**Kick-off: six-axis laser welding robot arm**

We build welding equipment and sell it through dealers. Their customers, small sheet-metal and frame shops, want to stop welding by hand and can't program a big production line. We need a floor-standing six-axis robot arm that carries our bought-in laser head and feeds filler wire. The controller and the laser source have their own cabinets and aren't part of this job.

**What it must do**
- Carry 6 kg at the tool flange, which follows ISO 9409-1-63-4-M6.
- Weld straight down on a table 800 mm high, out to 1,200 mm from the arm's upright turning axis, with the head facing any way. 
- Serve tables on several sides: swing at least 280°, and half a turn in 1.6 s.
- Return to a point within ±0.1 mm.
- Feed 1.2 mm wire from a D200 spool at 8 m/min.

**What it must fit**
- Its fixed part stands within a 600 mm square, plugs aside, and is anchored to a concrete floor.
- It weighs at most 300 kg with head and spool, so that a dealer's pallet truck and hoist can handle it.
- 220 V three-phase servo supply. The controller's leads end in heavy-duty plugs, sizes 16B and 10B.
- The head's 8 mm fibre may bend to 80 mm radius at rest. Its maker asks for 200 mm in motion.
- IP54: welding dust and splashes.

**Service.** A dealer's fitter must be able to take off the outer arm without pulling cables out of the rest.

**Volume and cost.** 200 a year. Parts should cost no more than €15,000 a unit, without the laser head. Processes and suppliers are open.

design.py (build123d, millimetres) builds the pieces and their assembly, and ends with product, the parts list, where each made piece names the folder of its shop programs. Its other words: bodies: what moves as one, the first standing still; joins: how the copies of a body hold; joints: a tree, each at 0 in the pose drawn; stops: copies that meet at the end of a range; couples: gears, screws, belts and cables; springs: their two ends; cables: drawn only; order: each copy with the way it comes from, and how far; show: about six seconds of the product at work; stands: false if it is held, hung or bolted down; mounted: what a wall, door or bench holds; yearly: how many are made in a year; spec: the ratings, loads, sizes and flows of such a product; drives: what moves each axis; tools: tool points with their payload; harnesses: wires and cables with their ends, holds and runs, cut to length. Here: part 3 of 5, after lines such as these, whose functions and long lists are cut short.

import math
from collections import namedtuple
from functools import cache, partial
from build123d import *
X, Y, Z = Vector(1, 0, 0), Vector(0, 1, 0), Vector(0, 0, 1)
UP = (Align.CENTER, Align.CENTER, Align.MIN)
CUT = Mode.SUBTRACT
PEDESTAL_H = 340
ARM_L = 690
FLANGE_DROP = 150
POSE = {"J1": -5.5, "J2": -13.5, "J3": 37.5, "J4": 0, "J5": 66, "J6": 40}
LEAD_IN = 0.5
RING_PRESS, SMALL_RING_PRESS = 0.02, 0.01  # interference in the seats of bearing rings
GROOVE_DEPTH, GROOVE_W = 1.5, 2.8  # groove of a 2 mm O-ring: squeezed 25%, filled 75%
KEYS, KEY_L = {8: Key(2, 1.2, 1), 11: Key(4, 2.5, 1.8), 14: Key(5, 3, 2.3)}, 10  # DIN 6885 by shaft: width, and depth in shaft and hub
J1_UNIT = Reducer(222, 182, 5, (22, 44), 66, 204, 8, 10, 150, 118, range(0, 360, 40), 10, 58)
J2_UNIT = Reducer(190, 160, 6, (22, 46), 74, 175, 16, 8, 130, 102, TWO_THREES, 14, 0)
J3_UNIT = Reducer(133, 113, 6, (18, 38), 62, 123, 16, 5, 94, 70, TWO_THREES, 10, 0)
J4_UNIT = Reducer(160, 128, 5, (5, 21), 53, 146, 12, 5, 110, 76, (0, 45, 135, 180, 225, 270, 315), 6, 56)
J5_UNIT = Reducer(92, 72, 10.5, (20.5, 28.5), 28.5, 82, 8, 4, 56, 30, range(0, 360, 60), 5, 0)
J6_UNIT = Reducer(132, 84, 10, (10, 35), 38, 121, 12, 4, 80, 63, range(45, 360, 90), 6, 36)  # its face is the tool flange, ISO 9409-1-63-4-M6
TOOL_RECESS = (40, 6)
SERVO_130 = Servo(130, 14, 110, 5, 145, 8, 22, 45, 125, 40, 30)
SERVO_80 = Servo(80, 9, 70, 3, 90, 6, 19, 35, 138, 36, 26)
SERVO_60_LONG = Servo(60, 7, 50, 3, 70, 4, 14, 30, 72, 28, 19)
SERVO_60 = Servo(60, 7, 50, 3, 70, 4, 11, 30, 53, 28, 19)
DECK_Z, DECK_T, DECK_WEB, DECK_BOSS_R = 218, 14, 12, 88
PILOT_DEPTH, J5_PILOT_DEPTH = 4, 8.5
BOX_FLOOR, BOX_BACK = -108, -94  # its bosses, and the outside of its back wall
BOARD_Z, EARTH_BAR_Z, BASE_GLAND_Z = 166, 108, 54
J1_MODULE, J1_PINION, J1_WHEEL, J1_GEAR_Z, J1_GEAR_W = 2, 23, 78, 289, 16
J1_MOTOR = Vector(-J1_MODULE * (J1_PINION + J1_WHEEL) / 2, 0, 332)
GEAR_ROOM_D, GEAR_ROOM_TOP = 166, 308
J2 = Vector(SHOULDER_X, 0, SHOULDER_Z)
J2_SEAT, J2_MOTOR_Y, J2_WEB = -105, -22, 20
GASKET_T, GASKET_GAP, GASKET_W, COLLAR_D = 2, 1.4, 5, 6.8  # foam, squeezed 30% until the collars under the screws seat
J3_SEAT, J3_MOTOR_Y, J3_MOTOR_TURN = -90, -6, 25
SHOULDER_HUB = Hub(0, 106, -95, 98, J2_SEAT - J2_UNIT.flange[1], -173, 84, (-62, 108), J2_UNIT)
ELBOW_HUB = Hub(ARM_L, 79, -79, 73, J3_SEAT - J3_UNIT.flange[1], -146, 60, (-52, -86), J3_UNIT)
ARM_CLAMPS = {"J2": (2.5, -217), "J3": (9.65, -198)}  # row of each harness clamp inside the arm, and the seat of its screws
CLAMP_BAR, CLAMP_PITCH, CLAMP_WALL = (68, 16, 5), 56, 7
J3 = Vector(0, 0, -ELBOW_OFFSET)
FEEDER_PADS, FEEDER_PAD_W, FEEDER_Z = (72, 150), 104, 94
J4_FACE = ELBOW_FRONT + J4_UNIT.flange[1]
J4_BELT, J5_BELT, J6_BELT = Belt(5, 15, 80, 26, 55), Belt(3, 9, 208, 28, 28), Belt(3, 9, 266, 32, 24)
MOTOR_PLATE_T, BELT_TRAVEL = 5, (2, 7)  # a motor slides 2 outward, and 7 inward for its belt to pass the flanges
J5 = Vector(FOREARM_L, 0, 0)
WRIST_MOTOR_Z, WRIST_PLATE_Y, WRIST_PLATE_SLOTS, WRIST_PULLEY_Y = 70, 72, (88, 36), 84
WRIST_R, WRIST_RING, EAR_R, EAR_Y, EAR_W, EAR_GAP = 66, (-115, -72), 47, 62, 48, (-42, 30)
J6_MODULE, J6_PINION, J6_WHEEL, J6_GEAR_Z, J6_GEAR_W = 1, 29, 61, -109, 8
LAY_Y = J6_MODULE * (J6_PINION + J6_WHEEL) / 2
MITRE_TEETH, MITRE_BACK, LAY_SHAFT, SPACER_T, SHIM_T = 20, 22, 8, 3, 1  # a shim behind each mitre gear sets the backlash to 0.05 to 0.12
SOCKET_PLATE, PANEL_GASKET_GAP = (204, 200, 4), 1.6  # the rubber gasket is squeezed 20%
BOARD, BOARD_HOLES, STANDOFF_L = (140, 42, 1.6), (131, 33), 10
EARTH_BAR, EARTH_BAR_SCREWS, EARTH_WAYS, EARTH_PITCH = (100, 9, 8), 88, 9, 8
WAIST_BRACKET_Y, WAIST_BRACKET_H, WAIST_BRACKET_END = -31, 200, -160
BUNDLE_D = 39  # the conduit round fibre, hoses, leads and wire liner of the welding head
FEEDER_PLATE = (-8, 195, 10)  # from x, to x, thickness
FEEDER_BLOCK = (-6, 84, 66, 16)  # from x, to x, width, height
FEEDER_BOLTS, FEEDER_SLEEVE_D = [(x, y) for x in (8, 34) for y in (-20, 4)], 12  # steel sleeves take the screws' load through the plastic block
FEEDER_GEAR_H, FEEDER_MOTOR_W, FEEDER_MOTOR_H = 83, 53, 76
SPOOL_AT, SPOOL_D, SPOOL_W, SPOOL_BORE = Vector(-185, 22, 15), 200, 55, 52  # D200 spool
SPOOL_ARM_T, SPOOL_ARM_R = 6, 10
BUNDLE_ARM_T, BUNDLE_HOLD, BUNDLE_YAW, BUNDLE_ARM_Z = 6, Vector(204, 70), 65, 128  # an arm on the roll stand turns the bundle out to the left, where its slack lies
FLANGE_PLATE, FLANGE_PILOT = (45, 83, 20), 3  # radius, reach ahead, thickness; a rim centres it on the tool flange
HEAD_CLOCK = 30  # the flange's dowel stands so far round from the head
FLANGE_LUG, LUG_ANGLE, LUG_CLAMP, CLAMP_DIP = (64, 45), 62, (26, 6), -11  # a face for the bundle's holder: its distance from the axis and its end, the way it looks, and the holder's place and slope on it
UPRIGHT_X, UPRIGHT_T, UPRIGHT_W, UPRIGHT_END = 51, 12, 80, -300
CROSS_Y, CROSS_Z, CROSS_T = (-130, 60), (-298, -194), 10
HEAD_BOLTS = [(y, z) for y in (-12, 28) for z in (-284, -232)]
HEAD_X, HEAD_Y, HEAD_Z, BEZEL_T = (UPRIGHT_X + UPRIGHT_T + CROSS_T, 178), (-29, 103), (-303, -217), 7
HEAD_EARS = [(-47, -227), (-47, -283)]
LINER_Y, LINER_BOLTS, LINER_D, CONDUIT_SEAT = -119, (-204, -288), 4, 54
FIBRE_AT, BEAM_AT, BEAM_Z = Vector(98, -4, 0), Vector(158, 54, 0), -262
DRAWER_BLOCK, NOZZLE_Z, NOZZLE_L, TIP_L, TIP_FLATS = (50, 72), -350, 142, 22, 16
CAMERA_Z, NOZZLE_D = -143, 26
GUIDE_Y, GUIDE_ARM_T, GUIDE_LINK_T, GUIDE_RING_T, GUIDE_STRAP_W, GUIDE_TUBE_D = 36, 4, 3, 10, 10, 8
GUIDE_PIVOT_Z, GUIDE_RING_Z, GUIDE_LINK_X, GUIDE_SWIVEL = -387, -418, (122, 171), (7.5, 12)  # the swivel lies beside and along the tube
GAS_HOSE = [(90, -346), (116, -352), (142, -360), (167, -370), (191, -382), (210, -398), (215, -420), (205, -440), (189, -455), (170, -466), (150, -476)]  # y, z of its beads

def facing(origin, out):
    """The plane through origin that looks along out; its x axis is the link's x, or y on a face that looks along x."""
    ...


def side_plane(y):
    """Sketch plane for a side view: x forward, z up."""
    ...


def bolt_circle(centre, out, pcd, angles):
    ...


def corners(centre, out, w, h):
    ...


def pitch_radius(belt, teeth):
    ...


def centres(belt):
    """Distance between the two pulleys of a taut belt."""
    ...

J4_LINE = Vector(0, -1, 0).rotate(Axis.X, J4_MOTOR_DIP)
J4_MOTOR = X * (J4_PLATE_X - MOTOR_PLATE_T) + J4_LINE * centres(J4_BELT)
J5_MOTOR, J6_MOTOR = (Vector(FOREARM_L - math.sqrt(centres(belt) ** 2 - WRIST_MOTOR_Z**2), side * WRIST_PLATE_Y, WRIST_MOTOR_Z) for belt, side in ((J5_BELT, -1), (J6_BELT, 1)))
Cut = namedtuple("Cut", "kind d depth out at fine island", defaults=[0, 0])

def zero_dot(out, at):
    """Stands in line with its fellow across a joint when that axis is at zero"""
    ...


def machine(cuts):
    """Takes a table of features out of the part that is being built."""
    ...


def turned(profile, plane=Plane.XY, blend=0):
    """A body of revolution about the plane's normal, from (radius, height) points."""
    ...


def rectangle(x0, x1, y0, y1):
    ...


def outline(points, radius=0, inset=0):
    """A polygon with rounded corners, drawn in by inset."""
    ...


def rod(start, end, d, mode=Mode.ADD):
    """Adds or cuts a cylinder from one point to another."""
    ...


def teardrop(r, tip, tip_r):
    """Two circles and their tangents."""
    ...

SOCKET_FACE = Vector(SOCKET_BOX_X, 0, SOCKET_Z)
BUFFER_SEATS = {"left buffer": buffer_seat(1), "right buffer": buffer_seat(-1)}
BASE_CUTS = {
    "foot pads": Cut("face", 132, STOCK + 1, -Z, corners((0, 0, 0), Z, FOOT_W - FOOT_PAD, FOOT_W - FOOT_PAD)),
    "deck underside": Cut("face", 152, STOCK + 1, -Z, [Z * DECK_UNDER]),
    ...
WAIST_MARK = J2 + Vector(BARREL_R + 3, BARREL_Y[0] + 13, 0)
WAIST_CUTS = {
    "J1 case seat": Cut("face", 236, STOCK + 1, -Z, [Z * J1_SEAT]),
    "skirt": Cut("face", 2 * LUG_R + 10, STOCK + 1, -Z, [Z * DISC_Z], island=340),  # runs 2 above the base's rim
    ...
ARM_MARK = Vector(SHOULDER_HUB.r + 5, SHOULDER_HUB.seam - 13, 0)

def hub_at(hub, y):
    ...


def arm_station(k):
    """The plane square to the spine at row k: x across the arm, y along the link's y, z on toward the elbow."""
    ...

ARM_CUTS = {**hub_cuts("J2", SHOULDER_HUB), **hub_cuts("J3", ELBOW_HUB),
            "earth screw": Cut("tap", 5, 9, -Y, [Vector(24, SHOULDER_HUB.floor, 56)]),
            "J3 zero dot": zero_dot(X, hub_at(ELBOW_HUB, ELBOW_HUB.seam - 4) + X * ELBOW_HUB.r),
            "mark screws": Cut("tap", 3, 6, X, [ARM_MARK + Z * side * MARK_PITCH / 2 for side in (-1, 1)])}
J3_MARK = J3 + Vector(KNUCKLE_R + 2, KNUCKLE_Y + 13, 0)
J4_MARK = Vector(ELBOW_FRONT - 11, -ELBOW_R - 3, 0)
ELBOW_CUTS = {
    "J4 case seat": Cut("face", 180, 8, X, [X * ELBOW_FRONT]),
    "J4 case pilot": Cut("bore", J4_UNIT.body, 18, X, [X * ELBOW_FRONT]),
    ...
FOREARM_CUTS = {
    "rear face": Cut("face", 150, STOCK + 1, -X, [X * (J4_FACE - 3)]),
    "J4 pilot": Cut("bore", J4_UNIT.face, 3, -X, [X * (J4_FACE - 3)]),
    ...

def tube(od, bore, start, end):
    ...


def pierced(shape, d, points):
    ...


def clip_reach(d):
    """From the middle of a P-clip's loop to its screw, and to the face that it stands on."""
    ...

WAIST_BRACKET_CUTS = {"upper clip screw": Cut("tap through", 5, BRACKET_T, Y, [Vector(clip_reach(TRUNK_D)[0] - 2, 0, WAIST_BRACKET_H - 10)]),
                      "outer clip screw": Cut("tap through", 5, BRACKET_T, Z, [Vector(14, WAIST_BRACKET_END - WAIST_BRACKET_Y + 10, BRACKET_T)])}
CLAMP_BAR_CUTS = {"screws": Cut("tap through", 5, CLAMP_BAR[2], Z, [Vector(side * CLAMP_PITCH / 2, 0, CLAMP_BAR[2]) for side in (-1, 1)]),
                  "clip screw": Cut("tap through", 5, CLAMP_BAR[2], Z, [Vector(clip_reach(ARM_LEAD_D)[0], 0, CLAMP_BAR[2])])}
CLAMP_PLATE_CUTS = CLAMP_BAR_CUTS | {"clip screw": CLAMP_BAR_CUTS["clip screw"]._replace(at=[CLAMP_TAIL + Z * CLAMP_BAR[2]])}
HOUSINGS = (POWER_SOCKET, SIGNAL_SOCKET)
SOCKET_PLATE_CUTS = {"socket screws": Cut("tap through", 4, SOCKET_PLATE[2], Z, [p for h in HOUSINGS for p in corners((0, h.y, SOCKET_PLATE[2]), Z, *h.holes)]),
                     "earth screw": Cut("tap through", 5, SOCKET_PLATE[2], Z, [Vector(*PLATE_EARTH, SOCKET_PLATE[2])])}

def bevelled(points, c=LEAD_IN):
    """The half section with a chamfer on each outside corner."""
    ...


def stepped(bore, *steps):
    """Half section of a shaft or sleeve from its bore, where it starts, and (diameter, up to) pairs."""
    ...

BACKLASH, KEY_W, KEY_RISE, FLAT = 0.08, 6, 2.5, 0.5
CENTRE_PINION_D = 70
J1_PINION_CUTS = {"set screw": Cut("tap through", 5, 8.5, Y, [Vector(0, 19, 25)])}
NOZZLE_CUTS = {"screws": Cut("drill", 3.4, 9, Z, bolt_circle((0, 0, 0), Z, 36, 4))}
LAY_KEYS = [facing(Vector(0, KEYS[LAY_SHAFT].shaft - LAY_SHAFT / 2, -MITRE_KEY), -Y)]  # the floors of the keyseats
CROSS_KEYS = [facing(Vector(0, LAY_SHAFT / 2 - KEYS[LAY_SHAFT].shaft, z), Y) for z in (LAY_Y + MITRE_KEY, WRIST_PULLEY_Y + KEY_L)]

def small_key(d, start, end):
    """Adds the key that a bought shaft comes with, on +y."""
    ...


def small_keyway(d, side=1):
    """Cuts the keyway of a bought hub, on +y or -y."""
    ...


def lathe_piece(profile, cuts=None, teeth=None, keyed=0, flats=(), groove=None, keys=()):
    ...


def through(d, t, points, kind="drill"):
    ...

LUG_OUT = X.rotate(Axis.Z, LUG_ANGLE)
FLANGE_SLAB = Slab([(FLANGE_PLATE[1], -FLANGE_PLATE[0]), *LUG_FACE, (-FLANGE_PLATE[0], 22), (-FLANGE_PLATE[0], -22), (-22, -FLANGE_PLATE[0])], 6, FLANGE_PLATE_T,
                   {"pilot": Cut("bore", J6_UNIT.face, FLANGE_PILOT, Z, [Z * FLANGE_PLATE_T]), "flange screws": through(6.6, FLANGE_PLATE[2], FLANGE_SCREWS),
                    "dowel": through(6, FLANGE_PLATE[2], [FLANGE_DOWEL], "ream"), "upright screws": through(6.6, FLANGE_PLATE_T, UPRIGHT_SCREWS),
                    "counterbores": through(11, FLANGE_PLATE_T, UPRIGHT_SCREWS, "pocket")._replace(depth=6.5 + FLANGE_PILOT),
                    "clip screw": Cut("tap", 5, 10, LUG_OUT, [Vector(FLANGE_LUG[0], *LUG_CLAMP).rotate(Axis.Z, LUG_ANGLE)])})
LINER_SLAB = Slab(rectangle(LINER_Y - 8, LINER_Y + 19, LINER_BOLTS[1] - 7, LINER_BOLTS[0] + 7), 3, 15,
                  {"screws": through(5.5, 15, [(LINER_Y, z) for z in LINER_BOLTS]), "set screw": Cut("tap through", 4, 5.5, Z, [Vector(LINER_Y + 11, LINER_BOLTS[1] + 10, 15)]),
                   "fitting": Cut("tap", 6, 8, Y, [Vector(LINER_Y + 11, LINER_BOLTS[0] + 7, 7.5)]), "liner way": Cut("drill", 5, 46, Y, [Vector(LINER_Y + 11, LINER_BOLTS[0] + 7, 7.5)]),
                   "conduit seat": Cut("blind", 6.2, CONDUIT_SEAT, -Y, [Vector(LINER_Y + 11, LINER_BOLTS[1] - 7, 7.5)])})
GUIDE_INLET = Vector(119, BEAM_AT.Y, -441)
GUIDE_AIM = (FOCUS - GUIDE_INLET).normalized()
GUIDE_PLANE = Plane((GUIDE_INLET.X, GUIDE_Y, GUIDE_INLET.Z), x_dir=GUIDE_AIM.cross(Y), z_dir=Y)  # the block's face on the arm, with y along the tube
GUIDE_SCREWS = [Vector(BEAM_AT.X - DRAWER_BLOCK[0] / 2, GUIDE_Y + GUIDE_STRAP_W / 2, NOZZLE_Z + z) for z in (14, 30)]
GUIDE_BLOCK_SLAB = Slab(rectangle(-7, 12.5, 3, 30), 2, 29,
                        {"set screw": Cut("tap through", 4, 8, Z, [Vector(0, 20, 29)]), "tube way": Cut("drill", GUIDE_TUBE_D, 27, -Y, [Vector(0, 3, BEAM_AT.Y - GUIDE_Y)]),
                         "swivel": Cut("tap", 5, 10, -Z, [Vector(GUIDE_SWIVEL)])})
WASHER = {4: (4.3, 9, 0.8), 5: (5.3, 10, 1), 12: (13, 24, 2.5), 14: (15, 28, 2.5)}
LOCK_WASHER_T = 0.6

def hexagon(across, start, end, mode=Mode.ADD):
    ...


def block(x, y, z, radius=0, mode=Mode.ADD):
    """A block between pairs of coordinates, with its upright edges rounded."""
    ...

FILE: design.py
def make_socket(housing):
    """Heavy-duty bulkhead housing on its own gasket, with a crimp insert and its locking lever."""
    half = housing.holes[0] / 2
    with BuildPart() as socket:
        block((-half - 5, half + 5), (-21.5, 21.5), (0, 4), 4)
        block((5.5 - half, half - 5.5), (-21.5, 21.5), (4, 28), 5)
        block((12.5 - half, half - 12.5), (-17, 17), (-14, 0), 2)
        block((9.5 - half, half - 9.5), (-16, 16), (18, 28), 2, CUT)
        with Locations((0, 0, 18)):
            with GridLocations(half / 4, 5, 6, 5):
                Hole(1.2, 8)
        for side in (-1, 1):
            block((-4, 26), sorted((side * 21.5, side * 28)), (12, 22))
        with GridLocations(*housing.holes, 2, 2):
            Hole(4.5 / 2)
    return socket.part


# ---- Bought: reducers; their teeth, needles and rollers aren't drawn
FACE_THREAD = {5: 12, 6: 16, 10: 20, 14: 22}
OUTPUT_L = {J4_UNIT: 25.6, J5_UNIT: 13.6, J6_UNIT: 20}
INPUT_BORE = {J4_UNIT: 63, J5_UNIT: 45, J6_UNIT: 55}
INPUT_GEAR_Z = 8
O_RING_Z = 6.4  # above the flange
J4_INPUT_END, J4_INPUT_PCD = 62, 66
J6_INPUT_END = J6_GEAR_Z + FLANGE_DROP


def face_threads(unit):
    return Cut("drill", unit.face_screw, FACE_THREAD[unit.face_screw], -Z, bolt_circle((0, 0, 0), Z, unit.face_pcd, unit.face_angles))


# The J5 unit's output is screwed to the wrist from inside, before its wave generator goes in
J5_OUTPUT_HOLES = {name: Cut("drill", d, depth, Z, [p + Z * OUTPUT_L[J5_UNIT] for p in face_threads(J5_UNIT).at]) for name, d, depth in (("holes", 5.5, OUTPUT_L[J5_UNIT]), ("counterbores", 9.5, 5))}


def ring_bore(unit):
    return round(unit.body - 2 * GROOVE_DEPTH)


def make_reducer_case(unit):
    low, high = unit.flange
    with BuildPart() as case:
        rod(Z * unit.start, Z * unit.length, unit.body)
        rod(Z * low, Z * high, unit.od)
        chamfer([e for e in case.edges().filter_by(GeomType.CIRCLE) if round(e.center().Z, 1) in (unit.start, unit.length)], LEAD_IN)
        rod(Z * 0, Z * (OUTPUT_L.get(unit, unit.length) + 0.2), unit.face + 0.2, CUT)
        if unit in INPUT_BORE:
            Hole(INPUT_BORE[unit] / 2 - 0.4)
        else:
            add(tube(unit.body + 1, ring_bore(unit), high + O_RING_Z - GROOVE_W / 2, high + O_RING_Z + GROOVE_W / 2), mode=CUT)  # O-ring groove
        with PolarLocations(unit.pcd / 2, unit.count, 180 / unit.count):
            Hole(unit.screw * 0.55)
            if unit is J4_UNIT:
                Cylinder(4.6, low + 5.5, align=UP, mode=CUT)
            if unit is J6_UNIT:
                Box(10, 4, 100, align=(Align.MIN, Align.CENTER, Align.CENTER), mode=CUT)
    return case.part


def make_reducer_output(unit):
    length = OUTPUT_L.get(unit, unit.length)
    with BuildPart() as output:
        add(turned(bevelled(stepped(0, 0, (unit.face, length)))))
        if unit not in OUTPUT_L:  # the two cycloid discs lie between the carrier's flanges
            for z in (0.3 * length, 0.5 * length, 0.7 * length):
                add(tube(unit.face, 0.9 * unit.face, z - 0.5, z + 0.5), mode=CUT)
        if unit is J1_UNIT:
            add(turned(stepped(0, 0, (unit.bore, 41.8), (CENTRE_PINION_D + 0.2, length))), mode=CUT)
        elif unit is J4_UNIT:
            add(turned(stepped(0, 0, (62, 3), (54, length))), mode=CUT)
        elif unit is not J5_UNIT:
            Hole((unit.bore or 22.2) / 2)
        if unit is J6_UNIT:
            machine({"recess": Cut("bore", *TOOL_RECESS, -Z, [Vector()]), "zero dot": zero_dot(-X, Vector(-unit.face / 2, 0, 6))})
        dowels = {J4_UNIT: (90,), J6_UNIT: (0,)}.get(unit, ())
        holes = J5_OUTPUT_HOLES if unit is J5_UNIT else {"threads": face_threads(unit)}
        machine({**holes, "dowels": Cut("drill", 6, 10, -Z, bolt_circle((0, 0, 0), Z, unit.face_pcd, dowels))})
    return output.part


def make_centre_pinion():
    seat = J1_GEAR_Z - DECK_Z
    with BuildPart() as pinion:
        add(turned(stepped(J1_UNIT.bore, 42, (CENTRE_PINION_D, seat - 4), (76, seat), (CENTRE_PINION_D + SMALL_RING_PRESS, GEAR_ROOM_TOP + 10 - DECK_Z))))
        block((CENTRE_PINION_D / 2 - 2, CENTRE_PINION_D / 2 + KEY_RISE), (-KEY_W / 2, KEY_W / 2), (seat + 1, seat + 17))
    return pinion.part


def make_input_gear(servo, motor_face):
    """The reducer's long pinion, whose keyed sleeve takes the motor's shaft."""
    end = motor_face - servo.reach
    with BuildPart() as gear:
        add(turned(stepped(6.6, INPUT_GEAR_Z, (22, end - 5), (servo.shaft + 16, motor_face - 8))))
        rod(Z * end, Z * motor_face, servo.shaft, CUT)
        block((0, servo.shaft / 2 + KEY_RISE + 0.3), (-KEY_W / 2, KEY_W / 2), (end, motor_face), mode=CUT)
    return gear.part


J4_INPUT_THREADS = Cut("drill", 4, 8, Z, bolt_circle(Z * J4_INPUT_END, Z, J4_INPUT_PCD, 6))
J6_INPUT_THREADS = Cut("drill", 3, 10, Z, bolt_circle(Z * J6_INPUT_END, Z, 46, 6))


def make_roll_wave_generator():
    return lathe_piece(stepped(J4_UNIT.bore, OUTPUT_L[J4_UNIT] + 0.4, (INPUT_BORE[J4_UNIT] - 1, J4_UNIT.length + 0.2), (76, J4_INPUT_END)), {"threads": J4_INPUT_THREADS})


def make_bend_wave_generator():
    end = WRIST_PULLEY_Y + 20 - EAR_Y + J5_PILOT_DEPTH
    with BuildPart() as generator:
        add(turned(stepped(0, OUTPUT_L[J5_UNIT] + 0.4, (INPUT_BORE[J5_UNIT] - 1, J5_UNIT.length), (12, end - 20), (LAY_SHAFT, end))))
        small_key(LAY_SHAFT, end - 17, end - 3)
    return generator.part


def make_twist_wave_generator():
    return lathe_piece(stepped(J6_UNIT.bore, OUTPUT_L[J6_UNIT] + 0.4, (INPUT_BORE[J6_UNIT] - 1, J6_INPUT_END), (38.97, J6_INPUT_END + 3)), {"threads": J6_INPUT_THREADS})


# ---- Bought: servo motors
def servo_sockets(servo):
    """Mouths of the power socket and of the encoder socket, and the way they look: the wrist's motors have them on the tail, the others on -x."""
    back = -servo.stator - servo.brake
    if servo is SERVO_60:
        return Vector(0, -10, back - servo.encoder - 2), Vector(0, 10, back - servo.encoder - 2), -Z
    return Vector(-servo.square / 2 - 4, 0, 0.24 * servo.square - servo.stator), Vector(-0.4 * servo.square - 4, 0, back - servo.encoder / 2), -X


def shaft_thread(servo):
    return Cut("drill", 6, 17, Z, [Z * servo.reach])


def servo_frame(servo, start, end):
    """The square frame with its corners cut away for the screws."""
    with BuildPart() as frame:
        block((-servo.square / 2, servo.square / 2), (-servo.square / 2, servo.square / 2), (start, end))
        with PolarLocations(servo.pcd / 2 + 10, 4, 45):
            Box(20 + 2.2 * servo.screw, servo.square, 600, mode=CUT)
    return frame.part


@cache
def make_stator(servo):
    half, power = servo.square / 2, servo_sockets(servo)[0]
    with BuildPart() as stator:
        add(servo_frame(servo, -servo.stator, -servo.plate))
        block((-half, half), (-half, half), (-servo.plate, 0))
        Cylinder(servo.pcd / 2 + 1.25 * servo.screw, 600, mode=Mode.INTERSECT)
        rod(Z * 0, Z * servo.spigot, servo.pilot)
        if servo is not SERVO_60:
            boss = max(9, 0.11 * servo.square)
            block((power.X, 2 - half), (-boss, boss), (power.Z - boss, power.Z + boss))
        rod(Z * (8 - servo.stator), Z * (-servo.plate - 4), 0.5 * servo.square + 1, CUT)
        Hole(servo.shaft / 2 + 0.05)
        with PolarLocations(servo.pcd / 2, 4, 45):
            Hole(0.55 * servo.screw)
    return stator.part


@cache
def make_rotor(servo):
    back, d = -servo.stator - servo.brake, servo.shaft
    with BuildPart() as rotor:
        add(turned(stepped(0, back - 8, (0.5 * servo.square, back - 6), (d, -servo.stator - 7), (0.6 * servo.square, -servo.stator - 3), (d, 8.3 - servo.stator),
                           (0.5 * servo.square, -servo.plate - 4.3), (d, servo.reach))))  # code disc, brake disc, magnets, shaft
        if d in KEYS:
            small_key(d, 12, servo.reach - 3)
        else:
            block((d / 2 - 2, d / 2 + KEY_RISE), (-KEY_W / 2, KEY_W / 2), (12, servo.reach - 3))
            machine({"centre thread": shaft_thread(servo)})
    return rotor.part


@cache
def make_brake(servo):
    with BuildPart() as brake:
        add(servo_frame(servo, -servo.stator - servo.brake, -servo.stator))
        rod(Z * (-servo.stator - 7.3), Z * (-servo.stator - 2.7), 0.6 * servo.square + 2, CUT)
        Hole(servo.shaft / 2 + 1)
    return brake.part


@cache
def make_encoder(servo):
    back, (power, mouth, _) = -servo.stator - servo.brake, servo_sockets(servo)
    with BuildPart() as encoder:
        add(turned(bevelled(stepped(0, back - servo.encoder, (0.8 * servo.square, back)), 1)))
        if servo is SERVO_60:
            for p in (power, mouth):
                block((-9, 9), (p.Y - 6, p.Y + 6), (p.Z, p.Z + 4))
        else:
            block((mouth.X, -0.35 * servo.square), (-9, 9), (mouth.Z - 8, mouth.Z + 8))
        rod(Z * (back - 10), Z * back, 0.5 * servo.square + 3, CUT)
    return encoder.part


# ---- Bought: belts, pulleys and mitre gears
PULLEY_HUB, PULLEY_FLANGE = 7.5, 1.2


def belt_middle(belt):
    """From a pulley's hub end to the middle of its belt."""
    return PULLEY_HUB + PULLEY_FLANGE + (belt.width + 1.5) / 2


def belt_layout(belt):
    r1, r2, c = pitch_radius(belt, belt.driver), pitch_radius(belt, belt.driven), centres(belt)
    lean = math.asin((r1 - r2) / c)
    return r1, r2, c, lean, c * math.cos(lean)


def belt_point(belt, s, h):
    """The point s along the loop, clockwise from the top of the motor's pulley, and h outside the pitch line."""
    r1, r2, c, a, run = belt_layout(belt)
    wrap = r2 * (math.pi - 2 * a)
    if s < run:
        return (r1 + h) * math.sin(a) + s * math.cos(a), (r1 + h) * math.cos(a) - s * math.sin(a)
    if s < run + wrap:
        return c + (r2 + h) * math.sin(a + (s - run) / r2), (r2 + h) * math.cos(a + (s - run) / r2)
    s -= run + wrap
    if s < run:
        return c + (r2 + h) * math.sin(a) - s * math.cos(a), -(r2 + h) * math.cos(a) - s * math.sin(a)
    return (r1 + h) * math.sin(a - (s - run) / r1), -(r1 + h) * math.cos(a - (s - run) / r1)


def pulley_phases(belt):
    """Where a groove of each pulley lies when the belt's teeth sit in them."""
    r1, r2, _, a, run = belt_layout(belt)
    return 90 - math.degrees(a - belt.pitch / 2 / r1), 90 - math.degrees(a + (belt.pitch / 2 - run) % belt.pitch / r2)


def make_belt(belt):
    p, (r1, r2, c, _, _) = belt.pitch, belt_layout(belt)
    tooth = [(-0.3 * p, -0.125 * p), (-0.16 * p, -0.48 * p), (0.16 * p, -0.48 * p), (0.3 * p, -0.125 * p)]
    inside = Wire.make_polygon([belt_point(belt, (k + 0.5) * p + u, h) for k in range(belt.teeth) for u, h in tooth])
    with BuildPart() as loop:
        extrude(Pos(0, 0, -belt.width / 2) * Face(teardrop(r1 + 0.25 * p, (c, 0), r2 + 0.25 * p).wire(), [inside]), belt.width, dir=Z)
    return loop.part

def make_pulley(belt, teeth, bore):
    p, face = belt.pitch, belt.width + 1.5
    r, start = pitch_radius(belt, teeth) - 0.127 * p, PULLEY_HUB + PULLEY_FLANGE
    hollow = bore == J4_UNIT.bore
    with BuildPart() as pulley:
        add(turned(stepped(bore, 0, (76 if hollow else bore + 11, PULLEY_HUB), (2 * r + 4, start), (2 * r, start + face), (2 * r + 4, start + face + PULLEY_FLANGE))))
        with BuildSketch(Plane.XY.offset(start)):
            with PolarLocations(r, teeth):
                add(outline([(0.1 * p, -0.38 * p), (0.1 * p, 0.38 * p), (-0.42 * p, 0.2 * p), (-0.42 * p, -0.2 * p)]))
        extrude(amount=face, mode=CUT)
        if hollow:
            with Locations((0, 0, start + face + PULLEY_FLANGE)):
                with PolarLocations(J4_INPUT_PCD / 2, 6, 30):
                    CounterBoreHole(2.25, 3.8, 3)
        else:
            rod(Z * PULLEY_HUB / 2, (bore + 6, 0, PULLEY_HUB / 2), 4, CUT)
            small_keyway(bore)
    return pulley.part


MITRE_SCREW_Z = 5 - MITRE_BACK


@cache
def make_mitre_gear():
    """Straight bevel gear, module 1; the apex is at the origin."""
    r, inner = MITRE_TEETH / 2, 0.7
    spot = lambda h, w, k: Vector(r + h / math.sqrt(2), w, h / math.sqrt(2) - r) * k
    flank = [(-1.4, 0.86), (-0.4, 0.8), (0.3, 0.6), (1, 0.28)]
    tooth = Solid.make_loft([Wire.make_polygon([spot(h, side * w, k) for side in (1, -1) for h, w in flank[::side]]) for k in (1, inner)], True)
    heel, toe = spot(-1.25, 0, 1), spot(-1.25, 0, inner)
    with BuildPart() as gear:
        add(turned([(LAY_SHAFT / 2, SHIM_T - MITRE_BACK), (7, SHIM_T - MITRE_BACK), (7, heel.Z - 2), (heel.X, heel.Z), (toe.X, toe.Z), (LAY_SHAFT / 2, toe.Z)]))
        add([tooth.rotate(Axis.Z, k * 360 / MITRE_TEETH) for k in range(MITRE_TEETH)])
        rod(Z * MITRE_SCREW_Z, (8, 0, MITRE_SCREW_Z), 4, CUT)
        small_keyway(LAY_SHAFT, -1)
    return gear.part


# ---- Bought: wire feeder and spool, drawn in the elbow's coordinates
FEEDER_SEAT = FEEDER_Z + FEEDER_PLATE[2] + FEEDER_BLOCK[3]
FEEDER_TOP = FEEDER_SEAT + FEEDER_GEAR_H
FEEDER_THREADS = Cut("drill", 6, 16, -Z, [Vector(x, y, FEEDER_SEAT) for x, y in FEEDER_BOLTS])
FEEDER_CLIP_THREAD = Cut("drill", 5, 9, -Y, [Vector(62, -34, FEEDER_SEAT + 12)])
FEEDER_MOTOR = Vector(25.5, -2.5, FEEDER_TOP)
FEEDER_MOTOR_THREADS = Cut("drill", 4, 8, Z, corners(FEEDER_MOTOR, Z, 45, 45))
FEED_AXLE, FEED_SHAFT_D, FEED_SHAFT_END = Vector(FEEDER_MOTOR.X + 30, 26, FEEDER_SEAT + 39), 11, 28  # on the gearbox's left face, which carries the roll stand
STAND_T, ROLL_D, ROLL_W, IDLER_D, PIN_D = 7, 30, 10, 24, 8
STAND_THREADS = Cut("drill", 5, 10, Y, bolt_circle(FEED_AXLE, Y, 50, (30, 105, 180)))
WIRE_LINE = Vector(0, FEED_AXLE.Y + 14, FEED_AXLE.Z + ROLL_D / 2 - 0.5)
FEEDER_INLET, FEEDER_OUTLET = -30, 110
PRESSURE_ROLL = Vector(FEED_AXLE.X, WIRE_LINE.Y, FEED_AXLE.Z + ROLL_D)
PRESSURE_PIVOT, TENSION_AT = Vector(8, WIRE_LINE.Y, FEEDER_TOP - 3), Vector(91, WIRE_LINE.Y + 2, FEEDER_TOP + 5)  # the stud, where the spring bears on the arm
TENSION_SPRING, TENSION_LIFT = (14, 2.2, 20, 25), 3  # outer diameter, wire, fitted and free length; the arm's lift until it meets the knob
ARM_LIFT = round(math.degrees(TENSION_LIFT / (TENSION_AT.X + 8.5 - PRESSURE_PIVOT.X)), 1)
KNOB_THREAD = Cut("drill", 8, 20, -Z, [Z * (TENSION_SPRING[2] - TENSION_LIFT)])
STRAIGHTENER = Plane(WIRE_LINE + X * FEEDER_INLET, x_dir=X.rotate(Axis.Y, -10), z_dir=-Y)  # x along the wire, y above it
BUNDLE_ARM_THREADS = Cut("drill", 5, 10, -Z, [Vector(92, y, BUNDLE_ARM_Z) for y in (47, 59)])
IDLERS, STRAIGHTENER_END = [(x, side * IDLER_D / 2) for x, side in ((-155, -1), (-130, 1), (-105, -1))], -184


def make_feeder_gearbox():
    low, top, worm, side = FEEDER_SEAT, FEEDER_TOP, Vector(FEEDER_MOTOR.X, FEEDER_MOTOR.Y), FEED_AXLE.Y
    with BuildPart() as case:
        block((-4, 84), (-30, side), (low, low + 6), 6)
        add(turned([(0, low), (18, low), (18, top - 24), (26, top - 10), (0, top - 10)], Plane(worm)))  # the worm's tube, with its cooling fins and the motor's flange
        for z in range(low + 24, top - 22, 8):
            block((worm.X - 24, worm.X + 10), (worm.Y - 24, side - 4), (z, z + 3), 10)
        block((worm.X - 29, worm.X + 29), (worm.Y - 29, side - 1), (top - 10, top), 6)
        add(turned([(0, -55), (19, -55), (20, -50), (29, -49), (32, -44), (32, -3), (30, 0), (0, 0)], facing(FEED_AXLE, Y), blend=1))  # the wheel's drum
        for y in (-26, -4, side - 8):  # ribs from the drum to the foot and the flange
            extrude(side_plane(y + 4) * outline([(worm.X, low + 2), (83, low + 2), (91, FEED_AXLE.Z), (76, top - 12), (worm.X, top - 8)], 4), 4)
        for p in corners(FEEDER_MOTOR - Z * 10, Z, 45, 45):
            add(turned([(0, 0), (5, 0), (4, -12), (0, -12)], Plane(p)))
        for p in FEEDER_THREADS.at:
            add(turned([(0, 0), (8, 0), (7, 20), (0, 20)], Plane(p)))
        rod(FEEDER_CLIP_THREAD.at[0], FEEDER_CLIP_THREAD.at[0] + Y * 14, 14)
        rod(FEED_AXLE, FEED_AXLE - Y * 48, FEED_SHAFT_D + 6.1, CUT)
        rod(FEED_AXLE - Y * 53, FEED_AXLE - Y * 56, 28, CUT)
        machine({"feet": FEEDER_THREADS, "clip": FEEDER_CLIP_THREAD, "motor": FEEDER_MOTOR_THREADS, "stand": STAND_THREADS})
    return case.part


ROLL_SEAT = WIRE_LINE.Y - ROLL_W / 2 - FEED_AXLE.Y


def make_feeder_shaft():
    with BuildPart() as shaft:
        add(turned(stepped(0, -47.9, (FEED_SHAFT_D + 6, ROLL_SEAT), (FEED_SHAFT_D, ROLL_SEAT + ROLL_W - 0.5), (8, FEED_SHAFT_END))))
        small_key(FEED_SHAFT_D, ROLL_SEAT + 0.5, ROLL_SEAT + ROLL_W - 1)
    return shaft.part


def make_drive_roll():
    r, middle = ROLL_D / 2, ROLL_W / 2
    with BuildPart() as roll:
        add(turned([(FEED_SHAFT_D / 2, 0), (r, 0), (r, middle - 0.7), (r - 1.5, middle), (r, middle + 0.7), (r, ROLL_W), (FEED_SHAFT_D / 2, ROLL_W)]))
        small_keyway(FEED_SHAFT_D)
    return roll.part


def make_roll_nut():
    with BuildPart() as nut:
        add(turned(bevelled(stepped(8, 0, (18, 2), (24, 9)))))
        with PolarLocations(12.8, 12):
            Cylinder(2, 9, align=UP, mode=CUT)
    return nut.part


@cache
def make_idler(d):
    """A sealed roller, which runs on its pin."""
    return lathe_piece(bevelled(stepped(PIN_D + 0.06, -ROLL_W / 2, (d, ROLL_W / 2))))


def roll_pin(place, root):
    """Adds a headed pin for a roll that lies across the plane; the pin stands root behind it."""
    add(turned(stepped(0, -root, (PIN_D + 4, -ROLL_W / 2 - 0.2), (PIN_D, ROLL_W / 2 + 0.2), (PIN_D + 4, ROLL_W / 2 + 3)), place))


def make_roll_stand():
    face, wire, stud = FEED_AXLE.Y + STAND_T, WIRE_LINE.Z, TENSION_AT
    with BuildPart() as stand:
        plate = [(FEEDER_INLET, wire - 12), (16, wire - 22), (38, wire - 48), (102, wire - 48), (102, wire + 16), (70, wire + 16), (22, wire + 38), (-4, wire + 38), (FEEDER_INLET, wire + 12)]
        extrude(side_plane(face) * outline(plate, 6), STAND_T)
        block((FEEDER_INLET, -4), (face, face + 19), (wire - 10, wire + 10), 3)  # inlet and outlet, with the guide tubes that reach toward the rolls
        block((82, 102), (face, face + 18), (wire - 8, wire + 16), 3)
        block((82, 102), (face, face + 32), (BUNDLE_ARM_Z, BUNDLE_ARM_Z + 12), 3)
        add(turned([(0, -5), (4, -5), (4, FEED_AXLE.X - 18), (1.5, FEED_AXLE.X - 11), (0, FEED_AXLE.X - 11)], facing(WIRE_LINE, X)))
        add(turned([(0, FEED_AXLE.X + 11), (1.5, FEED_AXLE.X + 11), (4, FEED_AXLE.X + 18), (4, 100), (6, 100), (6, FEEDER_OUTLET), (0, FEEDER_OUTLET)], facing(WIRE_LINE, X)))
        rod(stud - Z * 20, stud + Z * 36, 8)
        add(turned(stepped(0, -8, (PIN_D + 6, -6.2), (PIN_D, 12.2), (PIN_D + 6, 15)), facing(PRESSURE_PIVOT, Y)))
        bar = [(4, -9), (4, 9), (-88, 9), (-116, 26), (STRAIGHTENER_END + 4, 26), (STRAIGHTENER_END, -8), (-166, -24), (-96, -24), (-80, -9)]
        extrude(STRAIGHTENER.offset(-12) * outline(bar, 5), 6)
        for p in IDLERS:
            roll_pin(STRAIGHTENER.shift_origin(STRAIGHTENER.from_local_coords(p)), 7)
        eye = STRAIGHTENER.from_local_coords((STRAIGHTENER_END + 2, 0))
        rod(eye, eye + STRAIGHTENER.x_dir * 8, 14)
        rod(eye, STRAIGHTENER.origin + STRAIGHTENER.x_dir * 4, 2, CUT)
        rod(STRAIGHTENER.origin, WIRE_LINE + X * FEEDER_OUTLET, 2, CUT)
        rod(FEED_AXLE, FEED_AXLE + Y * STAND_T, 20, CUT)
        for p in STAND_THREADS.at:
            rod(p, p + Y * STAND_T, 5.5, CUT)
            rod(p + Y * 2.5, p + Y * (STAND_T + 0.5), 10, CUT)
        machine({"bundle arm": BUNDLE_ARM_THREADS})
    return stand.part


BUNDLE_ACROSS = Y.rotate(Axis.Z, BUNDLE_YAW)
BUNDLE_ARM_CUTS = {"clip screw": through(5, BUNDLE_ARM_T, [BUNDLE_HOLD + BUNDLE_ACROSS * clip_reach(BUNDLE_D)[0]], "tap through")}


def make_bundle_arm():
    (x, near, _), (_, far, _) = BUNDLE_ARM_THREADS.at
    end = [tuple(BUNDLE_HOLD + Vector(p).rotate(Axis.Z, BUNDLE_YAW))[:2] for p in ((-11, -8), (11, -8), (11, clip_reach(BUNDLE_D)[0] + 10))]
    with BuildPart() as arm:
        extrude(pierced(outline([(x - 10, near - 11), *end, (x - 10, far + 11)], 5), 5.5, [(x, near), (x, far)]), BUNDLE_ARM_T)
        machine(BUNDLE_ARM_CUTS)
    return arm.part


def make_pressure_arm():
    pivot, roll, seat = PRESSURE_PIVOT, PRESSURE_ROLL, TENSION_AT
    back = [(pivot.X - 9, pivot.Z - 9), (roll.X - 22, pivot.Z - 6), (roll.X - 8, roll.Z - 8), (roll.X + 8, roll.Z - 8), (roll.X + 22, seat.Z - 10), (seat.X + 10, seat.Z - 10), (seat.X + 10, seat.Z),
            (roll.X + 22, seat.Z), (roll.X + 10, seat.Z + 6), (pivot.X - 9, seat.Z + 3)]
    with BuildPart() as arm:
        extrude(side_plane(pivot.Y + 12) * outline(back, 3), 18)
        rod(roll - Y * 7, roll + Y * (ROLL_W / 2 + 1), ROLL_D + 4, CUT)
        roll_pin(facing(roll, -Y), 7)
        split(bisect_by=side_plane(pivot.Y - 6.5), keep=Keep.BOTTOM)
        rod(pivot - Y * 7, pivot + Y * 13, PIN_D + 0.1, CUT)
        rod(seat, seat - Z * 11, 9.5, CUT)
    return arm.part


def make_pressure_spring():
    outer, wire, fitted, _ = TENSION_SPRING
    return tube(outer, outer - 2 * wire, 0, fitted)


def make_feeder_motor():
    across = [(middle - FEEDER_MOTOR_W / 2, middle + FEEDER_MOTOR_W / 2) for middle in (FEEDER_MOTOR.X, FEEDER_MOTOR.Y)]
    with BuildPart() as motor:
        block(*across, (FEEDER_TOP, FEEDER_TOP + FEEDER_MOTOR_H), 4)
        for p in FEEDER_MOTOR_THREADS.at:
            rod(p + Z * 6, p + Z * FEEDER_MOTOR_H, 11, CUT)
            rod(p, p + Z * 6, 4.5, CUT)
        block((8, 24), (-40, -28), (FEEDER_TOP + 58, FEEDER_TOP + 72))
    return motor.part


def make_feeder_knob():
    """Its skirt hides the spring."""
    seat, bore = KNOB_THREAD.at[0].Z, TENSION_SPRING[0] / 2 + 0.4
    return lathe_piece([(0, seat), (bore, seat), (bore, 0), (8.5, 0), (9, 14), (10.5, 49), (9, 55), (0, 55)], {"thread": KNOB_THREAD})


SPINDLE_THREAD = Cut("drill", 10, 20, -Z, [Vector()])
SPOOL_SEAT = 12


def make_hub_spindle():
    return lathe_piece(stepped(0, 0, (36, 6), (20, 70), (30, 74)), {"thread": SPINDLE_THREAD})


def make_hub_drum():
    end = SPOOL_SEAT + SPOOL_W
    return lathe_piece([(10.1, 6), (38, 6), (38, SPOOL_SEAT), (SPOOL_BORE / 2 - 0.2, SPOOL_SEAT), (SPOOL_BORE / 2 - 0.2, end - 2), (24, end - 2), (24, end + 14), (16, end + 14), (16, 70), (10.1, 70)])


def make_hub_nut():
    with BuildPart() as nut:
        rod(Z * 0, Z * 5, 84)
        hexagon(58, 5, 22)
        rod(Z * 22, Z * 25, 44)
        rod(Z * 0, Z * 18, 48, CUT)
    return nut.part


def make_spool():
    r = SPOOL_D / 2
    with BuildPart() as spool:
        add(turned([(SPOOL_BORE / 2, 0), (r, 0), (r, 5), (r - 22, 5), (r - 22, SPOOL_W - 5), (r, SPOOL_W - 5), (r, SPOOL_W), (SPOOL_BORE / 2, SPOOL_W)]))
        with BuildSketch(Plane.XY, Plane.XY.offset(SPOOL_W - 2)):  # fields between the ribs
            with PolarLocations(0, 18):
                add(outline([(50, -7.5), (r - 5, -15.4), (r - 5, 15.4), (50, 7.5)]))
        extrude(amount=2, mode=CUT)
    return spool.part


# ---- Bought: welding head, drawn in the flange's coordinates
# Its 2 kW are the beam that passes through; it is water-cooled and takes only low voltage. The water and gas ways in head and jointed hose aren't drawn
HEAD_THREADS = Cut("drill", 6, 16, -X, [Vector(HEAD_X[0], y, z) for y, z in HEAD_BOLTS])
HEAD_EAR_HOLES = Cut("drill", 5.5, 6, X, [Vector(HEAD_X[0] + 6, y, z) for y, z in HEAD_EARS])
NOZZLE_THREADS = Cut("drill", 3, 9, -Z, [p + BEAM_AT + Z * NOZZLE_Z for p in NOZZLE_CUTS["screws"].at])
GALVO_BOX = ((122, 168), (-24, 28), (HEAD_Z[1], HEAD_Z[1] + 30))
HEAD_PLUGS = [Vector(x, y, GALVO_BOX[2][1]) for x, y in ((133, -10), (156, 14), (133, 14))]
WATER_PORTS = [FIBRE_AT + Vector(0, side * 23, -112) for side in (-1, 1)]
FIBRE_TOP, GAS_INLET = -104, Vector(98, 44, HEAD_Z[1] + 12)
LINER_TOP = Vector(HEAD_X[0] + LINER_SLAB.t / 2, LINER_Y + 11, LINER_BOLTS[0] + 7)
DRAWER_FACE = BEAM_AT.X + DRAWER_BLOCK[0] / 2
DRAWER_ROWS = (HEAD_Z[0] - 12, HEAD_Z[0] - 34)
GUIDE_THREAD = Cut("drill", 4, 9, -X, GUIDE_SCREWS)
GAS_THREAD = Cut("drill", 8, 8, Y, [Vector(BEAM_AT.X + 6, GAS_HOSE[0][0], NOZZLE_Z + 12)])


def make_head_body():
    """The optical blocks: collimator, mirror housing and the block of the two drawers, with the beam's way through them."""
    half_x, half_y = DRAWER_BLOCK[0] / 2, DRAWER_BLOCK[1] / 2
    with BuildPart() as head:
        block(HEAD_X, HEAD_Y, HEAD_Z, 2)
        block(*GALVO_BOX, 2)
        block((HEAD_X[0], HEAD_X[0] + 6), (-56, HEAD_Y[0] + 4), (CROSS_Z[0] + 4, HEAD_Z[1]))
        block((HEAD_X[0] + 10, 124), (HEAD_Y[0] - 4, HEAD_Y[0] + 2), (HEAD_Z[0] + 8, HEAD_Z[1] - 8))  # mirror cover and its water unions
        for z in (BEAM_Z - 22, BEAM_Z):
            rod((134, HEAD_Y[0] - 14, z), (134, HEAD_Y[0], z), 12)
        block((FIBRE_AT.X - 21, FIBRE_AT.X + 21), (FIBRE_AT.Y - 21, FIBRE_AT.Y + 21), (HEAD_Z[1], HEAD_Z[1] + 14), 3)
        add(turned(stepped(0, HEAD_Z[1], (32, -132), (38, -120), (34, FIBRE_TOP)), Plane(FIBRE_AT)))  # collimator and QBH socket
        rod(WATER_PORTS[0] - Z * 6, WATER_PORTS[1] - Z * 6, 8)
        for p in (*WATER_PORTS, GAS_INLET):
            rod(p - Z * 12, p, 10)
        block((BEAM_AT.X - half_x, DRAWER_FACE), (BEAM_AT.Y - half_y, BEAM_AT.Y + half_y), (NOZZLE_Z, HEAD_Z[0]), 2)
        for z in DRAWER_ROWS:
            block((BEAM_AT.X - 15, DRAWER_FACE), (BEAM_AT.Y - 17, BEAM_AT.Y + 17), (z - 3, z + 3), mode=CUT)
        turn = Vector(BEAM_AT.X, FIBRE_AT.Y, BEAM_Z)
        for start, end in ((FIBRE_AT - Z * 134, FIBRE_AT + Z * (BEAM_Z - 12)), (BEAM_AT + Z * HEAD_Z[1], BEAM_AT + Z * NOZZLE_Z)):
            rod(start, end, 20, CUT)
        block((FIBRE_AT.X - 8, turn.X + 12), (turn.Y - 12, turn.Y + 12), (BEAM_Z - 14, BEAM_Z + 14), 4, CUT)
        block((turn.X - 12, turn.X + 12), (turn.Y, BEAM_AT.Y + 12), (BEAM_Z - 14, BEAM_Z + 14), 4, CUT)
        for at, out in ((FIBRE_AT + Z * BEAM_Z, X + Z), (turn, Y - X)):  # galvanometer mirrors on their shafts
            rod(at, at - out * 1.5, 18)
            rod(at - out, at - out * 16, 4)
        machine({"bracket": HEAD_THREADS, "ears": HEAD_EAR_HOLES, "nozzle": NOZZLE_THREADS, "wire guide": GUIDE_THREAD, "gas": GAS_THREAD})
    return head.part


SCREEN = ((-1, 89), (HEAD_Z[0] + 19, HEAD_Z[1] - 16))


def make_head_bezel():
    front = HEAD_X[1] + BEZEL_T
    with BuildPart() as bezel:
        extrude(facing(X * HEAD_X[1], X) * outline(rectangle(*HEAD_Y, HEAD_Z[0], HEAD_Z[1]), 5), BEZEL_T)
        block((front - 3, front), *SCREEN, mode=CUT)
        for p in corners((front, sum(HEAD_Y) / 2, sum(HEAD_Z) / 2), X, 118, 72):
            rod(p, p - X * 3, 5.5, CUT)
    return bezel.part


def make_head_screen():
    with BuildPart() as screen:
        block((HEAD_X[1] + BEZEL_T - 3, HEAD_X[1] + BEZEL_T - 1), *SCREEN)
    return screen.part


@cache
def make_lens_drawer():
    """The beam runs along z through the origin."""
    face = DRAWER_BLOCK[0] / 2
    with BuildPart() as drawer:
        block((-15, face), (-17, 17), (-3, 3))
        block((face, face + 4), (-34, 34), (-9.5, 9.5))
        for y in (-25, 25):
            rod((face, y, 0), (face + 9, y, 0), 8)
        Hole(27 / 2)
    return drawer.part


@cache
def make_lens():
    return lathe_piece([(0, -2.5), (7, -2.2), (13.5, -1.2), (13.5, 1.2), (7, 2.2), (0, 2.5)])


@cache
def make_head_plug():
    return lathe_piece([(0, 0), (8, 0), (8, 12), (6.5, 13), (6.5, 28), (4, 38), (0, 38)])


def make_camera_lens():
    return lathe_piece(stepped(20, HEAD_Z[1], (38, HEAD_Z[1] + 16), (33, CAMERA_Z - 30), (35, CAMERA_Z - 14), (30, CAMERA_Z - 6), (42, CAMERA_Z)))


def make_camera_body():
    with BuildPart() as camera:
        block((-28, 28), (-28, 28), (0, 42), 7)
    return camera.part


def make_camera_cap():
    with BuildPart() as cap:
        block((-28.5, 28.5), (-28.5, 28.5), (0, 4), 7)
    return cap.part


def make_gas_hose():
    port = GAS_THREAD.at[0]
    beads = [Vector(port.X, y, z) for y, z in GAS_HOSE[1:]]
    with BuildPart() as hose:
        rod(port - Y * 6, port + Y, 8)
        rod(port, port + Y * 12, 14)
        for a, b in zip([port + Y * 9, *beads], beads):
            half = (b - a).length / 2
            for start in (a, (a + b) / 2):
                add(turned([(0, -2), (4, -2), (5, 1), (8, half - 4), (8, half - 1), (6, half + 1.5), (0, half + 1.5)], Plane(start, z_dir=b - a)))
    return hose.part


def make_gas_nozzle():
    return lathe_piece([(3, 1.5), (8, 1.5), (9.5, 8), (9.5, 18), (6, 34), (3, 34)])


def make_gas_pipe():
    return tube(9, 6, 34, 80)


GUIDE_TUBE_ENDS, GUIDE_TIP_END = (-6, 46), 72
GUIDE_TIP_THREAD = Cut("drill", 5, 8, Z, [Z * GUIDE_TUBE_ENDS[1]])


def make_guide_tube():
    start, end = GUIDE_TUBE_ENDS
    return lathe_piece(bevelled(stepped(1.6, start, (11, GUIDE_BLOCK_SLAB.points[0][1]), (GUIDE_TUBE_D - 0.1, end)), 0.3), {"tip": GUIDE_TIP_THREAD})


def make_guide_tip():
    start = GUIDE_TUBE_ENDS[1]
    return lathe_piece([(0.7, start - 6), (2.5, start - 6), (2.5, start), (3.5, start), (3.5, GUIDE_TIP_END - 14), (1.5, GUIDE_TIP_END), (0.7, GUIDE_TIP_END)])


KNOB_STUD = 12


def make_guide_knob():
    with BuildPart() as knob:
        add(turned(bevelled(stepped(0, -KNOB_STUD, (5, 0), (12, 2), (28, 8)))))
        with PolarLocations(14.5, 24):
            Cylinder(1.2, 8, align=UP, mode=CUT)
    return knob.part


# ---- Where the links stand
PEDESTAL = Rot(0, 0, -90)
BASE = PEDESTAL * Pos(0, 0, PEDESTAL_H)
WAIST = BASE * Rot(0, 0, POSE["J1"])
ARM = WAIST * Pos(J2) * Rot(0, POSE["J2"], 0)
ELBOW = ARM * Pos(0, 0, ARM_L) * Rot(0, POSE["J3"], 0) * Pos(-J3)
FOREARM = ELBOW * Rot(POSE["J4"], 0, 0)
WRIST = FOREARM * Pos(J5) * Rot(0, POSE["J5"] - 90, 0)
TOOL_FLANGE = WRIST * Pos(0, 0, -FLANGE_DROP) * Rot(0, 0, POSE["J6"])
TOOL = TOOL_FLANGE * Rot(0, 0, -HEAD_CLOCK)
FLIP = Rot(180, 0, 0)


def on(link, origin, out=Z, turn=0):
    return link * facing(origin, out).location * Rot(0, 0, turn)


def point(link, p=(0, 0, 0)):
    return list((link * Pos(Vector(p))).position)


def heading(link, way=Z):
    return list(Vector(point(link, way)) - link.position)


def seats(link, cut, lift=0):
    """A place on each hole of a pattern, lift above its face."""
    return [on(link, p + cut.out * lift, cut.out) for p in cut.at]


def far_seats(link, cut, lift=0):
    """The same at the far end of holes that go through."""
    return [place * FLIP for place in seats(link, cut, -cut.depth - lift)]


# ---- Where the drives stand
Stage = namedtuple("Stage", "belt driver driven rotor")


def belt_stage(link, belt, motor, out, axle, gap):
    """gap: from the motor's face to the hub of its pulley."""
    middle, (first, second) = belt_middle(belt), pulley_phases(belt)
    face = link * Plane(motor, x_dir=axle - motor - out * (axle - motor).dot(out), z_dir=out).location
    return Stage(face * Pos(0, 0, gap + middle), face * Pos(0, 0, gap) * Rot(0, 0, first), face * Pos(centres(belt), 0, gap) * Rot(0, 0, second), face * Rot(0, 0, first))


J4_STAGE = belt_stage(ELBOW, J4_BELT, J4_MOTOR, X, Vector(), J4_FACE - J4_INPUT_END - 2 * belt_middle(J4_BELT) - J4_MOTOR.X)
J5_STAGE = belt_stage(FOREARM, J5_BELT, J5_MOTOR, -Y, J5, WRIST_PULLEY_Y - WRIST_PLATE_Y)
J6_STAGE = belt_stage(FOREARM, J6_BELT, J6_MOTOR, Y, J5, WRIST_PULLEY_Y - WRIST_PLATE_Y)
ROLL_PULLEY = J4_STAGE.driven * Pos(0, 0, 2 * belt_middle(J4_BELT)) * FLIP
ROLL_PLATE = ELBOW * Plane(J4_MOTOR, x_dir=J4_LINE, z_dir=X).location
PINION = on(WAIST, (J1_MOTOR.X, 0, J1_GEAR_Z), turn=180)
CROSS = J6_STAGE.driven * Pos(0, 0, -WRIST_PULLEY_Y)
MITRE_PITCH = 360 / MITRE_TEETH
MITRE_LAG = Vector(heading(WRIST, X)).get_signed_angle(Vector(heading(CROSS, X)), Vector(heading(WRIST, -Y))) % MITRE_PITCH - MITRE_PITCH / 2
LAY = on(WRIST, Y * LAY_Y, turn=90 - MITRE_LAG)
WRIST_WHEEL = on(WRIST, Z * 0, turn=90 + MITRE_LAG * J6_PINION / J6_WHEEL)
MITRES = [LAY, CROSS * Pos(0, 0, LAY_Y) * FLIP]
# Each keyed pulley, and the radius that its set screw bears on
PULLEYS = [(J4_STAGE.driver, SERVO_60_LONG.shaft / 2), (J5_STAGE.driver, SERVO_60.shaft / 2), (J5_STAGE.driven, LAY_SHAFT / 2), (J6_STAGE.driver, SERVO_60.shaft / 2), (J6_STAGE.driven, LAY_SHAFT / 2 - FLAT)]
SHAFT_KEYS = [shaft * seat.location for shaft, keyseats in ((LAY, LAY_KEYS), (CROSS, CROSS_KEYS)) for seat in keyseats]

Drive = namedtuple("Drive", "servo stator rotor unit case output")
J1_DRIVE = Drive(SERVO_130, on(WAIST, J1_MOTOR, -Z, 90), on(WAIST, J1_MOTOR, -Z, 180), J1_UNIT, on(WAIST, Z * DECK_Z), on(BASE, Z * DECK_Z))
J2_DRIVE = Drive(SERVO_130, on(WAIST, J2 + Y * J2_MOTOR_Y, -Y, 45), on(WAIST, J2 + Y * J2_MOTOR_Y, -Y), J2_UNIT, on(WAIST, J2 + Y * SHOULDER_HUB.face, Y), on(ARM, Y * SHOULDER_HUB.face, Y))
J3_DRIVE = Drive(SERVO_80, on(ELBOW, J3 + Y * J3_MOTOR_Y, -Y, 180 + J3_MOTOR_TURN), on(ELBOW, J3 + Y * J3_MOTOR_Y, -Y), J3_UNIT, on(ELBOW, J3 + Y * ELBOW_HUB.face, Y), on(ARM, hub_at(ELBOW_HUB, ELBOW_HUB.face), Y))
J4_DRIVE = Drive(SERVO_60_LONG, ROLL_PLATE, J4_STAGE.rotor, J4_UNIT, on(ELBOW, X * J4_FACE, -X), on(FOREARM, X * J4_FACE, -X, 180))
J5_DRIVE = Drive(SERVO_60, on(FOREARM, J5_MOTOR, -Y), J5_STAGE.rotor, J5_UNIT, on(FOREARM, J5 + Y * (J5_PILOT_DEPTH - EAR_Y), -Y), on(WRIST, Y * (J5_PILOT_DEPTH - EAR_Y), -Y))
J6_DRIVE = Drive(SERVO_60, on(FOREARM, J6_MOTOR, Y, 180), J6_STAGE.rotor, J6_UNIT, on(WRIST, Z * -FLANGE_DROP), TOOL_FLANGE)
BIG_DRIVES, WRIST_DRIVES = (J1_DRIVE, J2_DRIVE), (J5_DRIVE, J6_DRIVE)

# ---- Where brackets, clips and tooling stand
SOCKET_PANEL = on(BASE, SOCKET_FACE - X * (SOCKET_PLATE[2] + PANEL_GASKET_GAP), X)
SOCKETS = [SOCKET_PANEL * Pos(0, housing.y) * FLIP for housing in HOUSINGS]
BOARD_SEAT = on(BASE, (BOX_FLOOR - STANDOFF_L, 0, BOARD_Z), -X)
EARTH_BAR_SEAT = on(BASE, (BOX_FLOOR, 0, EARTH_BAR_Z), -X)
BUFFERS = [place for cut in BUFFER_SEATS.values() for place in seats(BASE, cut)]
HIGH_BRACKET = WAIST * Pos(0, WAIST_BRACKET_Y, J1_MOTOR.Z)
CLAMP_BARS = [ARM * Plane(arm_station(row).from_local_coords((0, seat + CLAMP_WALL)), x_dir=arm_station(row).x_dir, z_dir=Y).location for row, seat in ARM_CLAMPS.values()]
SPOOL_ARM = ELBOW * Pos(0, SPOOL_AT.Y + SPOOL_ARM_T, FEEDER_Z) * Rot(0, 180, 0)
SPOOL = on(ELBOW, SPOOL_AT, -Y)
FEED_SHAFT, BUNDLE_ARM = on(ELBOW, FEED_AXLE, Y), ELBOW * Pos(0, 0, BUNDLE_ARM_Z - BUNDLE_ARM_T)
STRAIGHTENER_ROLLS = [on(ELBOW, STRAIGHTENER.from_local_coords(p), Y) for p in IDLERS]
FLANGE = TOOL * Pos(0, 0, -FLANGE_PLATE[2])
CROSS_PLATE = on(TOOL, X * (UPRIGHT_X + UPRIGHT_T), X)
BEAM = TOOL * Pos(BEAM_AT)
GAS_END = TOOL * Plane((GAS_THREAD.at[0].X, *GAS_HOSE[-1]), z_dir=Vector(0, *GAS_HOSE[-1]) - Vector(0, *GAS_HOSE[-2])).location
GUIDE_STRAP = on(TOOL, X * (GUIDE_SCREWS[0].X - GUIDE_STRAP_W), X)
GUIDE_RING = BEAM * Pos(0, 0, GUIDE_RING_Z - GUIDE_RING_T / 2)
GUIDE_ARM, GUIDE_LINK = on(TOOL, Y * GUIDE_Y, -Y), on(TOOL, (0, GUIDE_Y - GUIDE_ARM_T, GUIDE_RING_Z), -Y)
GUIDE_BLOCK, GUIDE_TUBE = TOOL * GUIDE_PLANE.location, on(TOOL, GUIDE_INLET, GUIDE_AIM)
ELBOW_LID, RIGHT_LID, LEFT_LID = (link * Pos(0, side * GASKET_GAP) for link, side in ((ELBOW, -1), (FOREARM, -1), (FOREARM, 1)))
EARTH_POINTS = seats(SOCKET_PANEL, SOCKET_PLATE_CUTS["earth screw"]) + seats(ARM, ARM_CUTS["earth screw"])
GREASE_PORTS = [*seats(WAIST, WAIST_CUTS["J1 grease ports"]), *seats(WAIST, WAIST_CUTS["J2 grease port"]), *seats(ARM, ARM_CUTS["J2 grease port"]),
                *seats(ARM, ARM_CUTS["J3 grease port"]), *seats(ELBOW, ELBOW_CUTS["J3 grease port"])]
PLUGGED = seats(ELBOW, ELBOW_CUTS["right fixture holes"]) + seats(ELBOW, ELBOW_CUTS["left fixture holes"], -3)
DRIVER_HOLES = seats(FOREARM, FOREARM_CUTS["driver holes"], -6)
MARKS = [on(WAIST, WAIST_MARK, X), on(ARM, ARM_MARK, X), on(ELBOW, J3_MARK, X), on(ELBOW, J4_MARK, -Y)]


def clip_on(link, cut, toward):
    """A P-clip on its screw, with the loop to one side."""
    return link * Plane(cut.at[0], x_dir=-toward, z_dir=cut.out).location

TRUNK_CLIP = clip_on(HIGH_BRACKET, WAIST_BRACKET_CUTS["upper clip screw"], -X)
LOOP_CLIPS = [clip_on(HIGH_BRACKET, WAIST_BRACKET_CUTS["outer clip screw"], -X), *[clip_on(bar, cuts["clip screw"], -X) for bar, cuts in zip(CLAMP_BARS, (CLAMP_BAR_CUTS, CLAMP_PLATE_CUTS))]]
WRIST_CLIPS = [clip_on(ELBOW, ELBOW_CUTS["clip screw"], -Z.rotate(Axis.X, -40)), clip_on(FOREARM, FOREARM_CUTS["clip screw"], -Z)]
BUNDLE_HOLDER = clip_on(FLANGE, FLANGE_SLAB.cuts["clip screw"], -Z.rotate(Axis((0, 0, 0), LUG_OUT), CLAMP_DIP))
BUNDLE_CLIPS = [clip_on(ELBOW, FEEDER_CLIP_THREAD, Z), clip_on(BUNDLE_ARM, BUNDLE_ARM_CUTS["clip screw"], -BUNDLE_ACROSS)]
CLIPS = [TRUNK_CLIP, *LOOP_CLIPS, BUNDLE_HOLDER, BUNDLE_CLIPS[0], *WRIST_CLIPS, BUNDLE_CLIPS[1]]

# ---- Screws: standard, thread, length, the body of each (or of all), and their places
# Socket screws are class 12.9. All but those of covers, board and earth wires go in with thread locker.
Screws = namedtuple("Screws", "standard d length body places")
SOCKET, BUTTON, GRUB, BOLT = "ISO4762", "ISO7380", "ISO4026", "ISO4017"
PLATE_WASHERS = [place for name in ("J5", "J6") for place in seats(FOREARM, FOREARM_CUTS[f"{name} post screws"], MOTOR_PLATE_T)]


def flange_t(unit):
    return unit.flange[1] - unit.flange[0]


SCREWS = {
    "Base bolt": Screws(BOLT, 14, 40, "base", far_seats(BASE, BASE_CUTS["foot bolts"], WASHER[14][2])),
    "Socket plate screw": Screws(SOCKET, 5, 14, "base", seats(BASE, BASE_CUTS["socket plate screws"], SOCKET_PLATE[2] + PANEL_GASKET_GAP)),
    "Socket screw": Screws(SOCKET, 4, 8, "base", far_seats(SOCKET_PANEL, SOCKET_PLATE_CUTS["socket screws"], 4)),
    "Board screw": Screws(SOCKET, 3, 6, "base", seats(BASE, BASE_CUTS["standoffs"], STANDOFF_L + BOARD[2])),
    "Earth bar screw": Screws(SOCKET, 4, 14, "base", seats(BASE, BASE_CUTS["earth bar screws"], EARTH_BAR[2])),
    "Earth screw": Screws(SOCKET, 5, 8, ["base", "upper arm"], [place * Pos(0, 0, LOCK_WASHER_T) for place in EARTH_POINTS]),
    "Tube screw": Screws(SOCKET, 5, 16, "base", far_seats(BASE, BASE_CUTS["tube screws"], 4)),
    "J1 carrier screw": Screws(SOCKET, 10, 30, "base", far_seats(BASE, BASE_CUTS["carrier screws"])),
    "J1 case screw": Screws(SOCKET, 10, 40, "waist", seats(WAIST, WAIST_CUTS["J1 case screws"], flange_t(J1_UNIT))),
    "J1 motor screw": Screws(SOCKET, 8, 25, "waist", seats(WAIST, WAIST_CUTS["J1 motor screws"], SERVO_130.plate)),
    "Pinion screw": Screws(GRUB, 5, 8, "J1 rotor", seats(PINION, J1_PINION_CUTS["set screw"])),
    "Lifting point screw": Screws(SOCKET, 12, 20, "waist", seats(WAIST, WAIST_CUTS["lifting points"])),
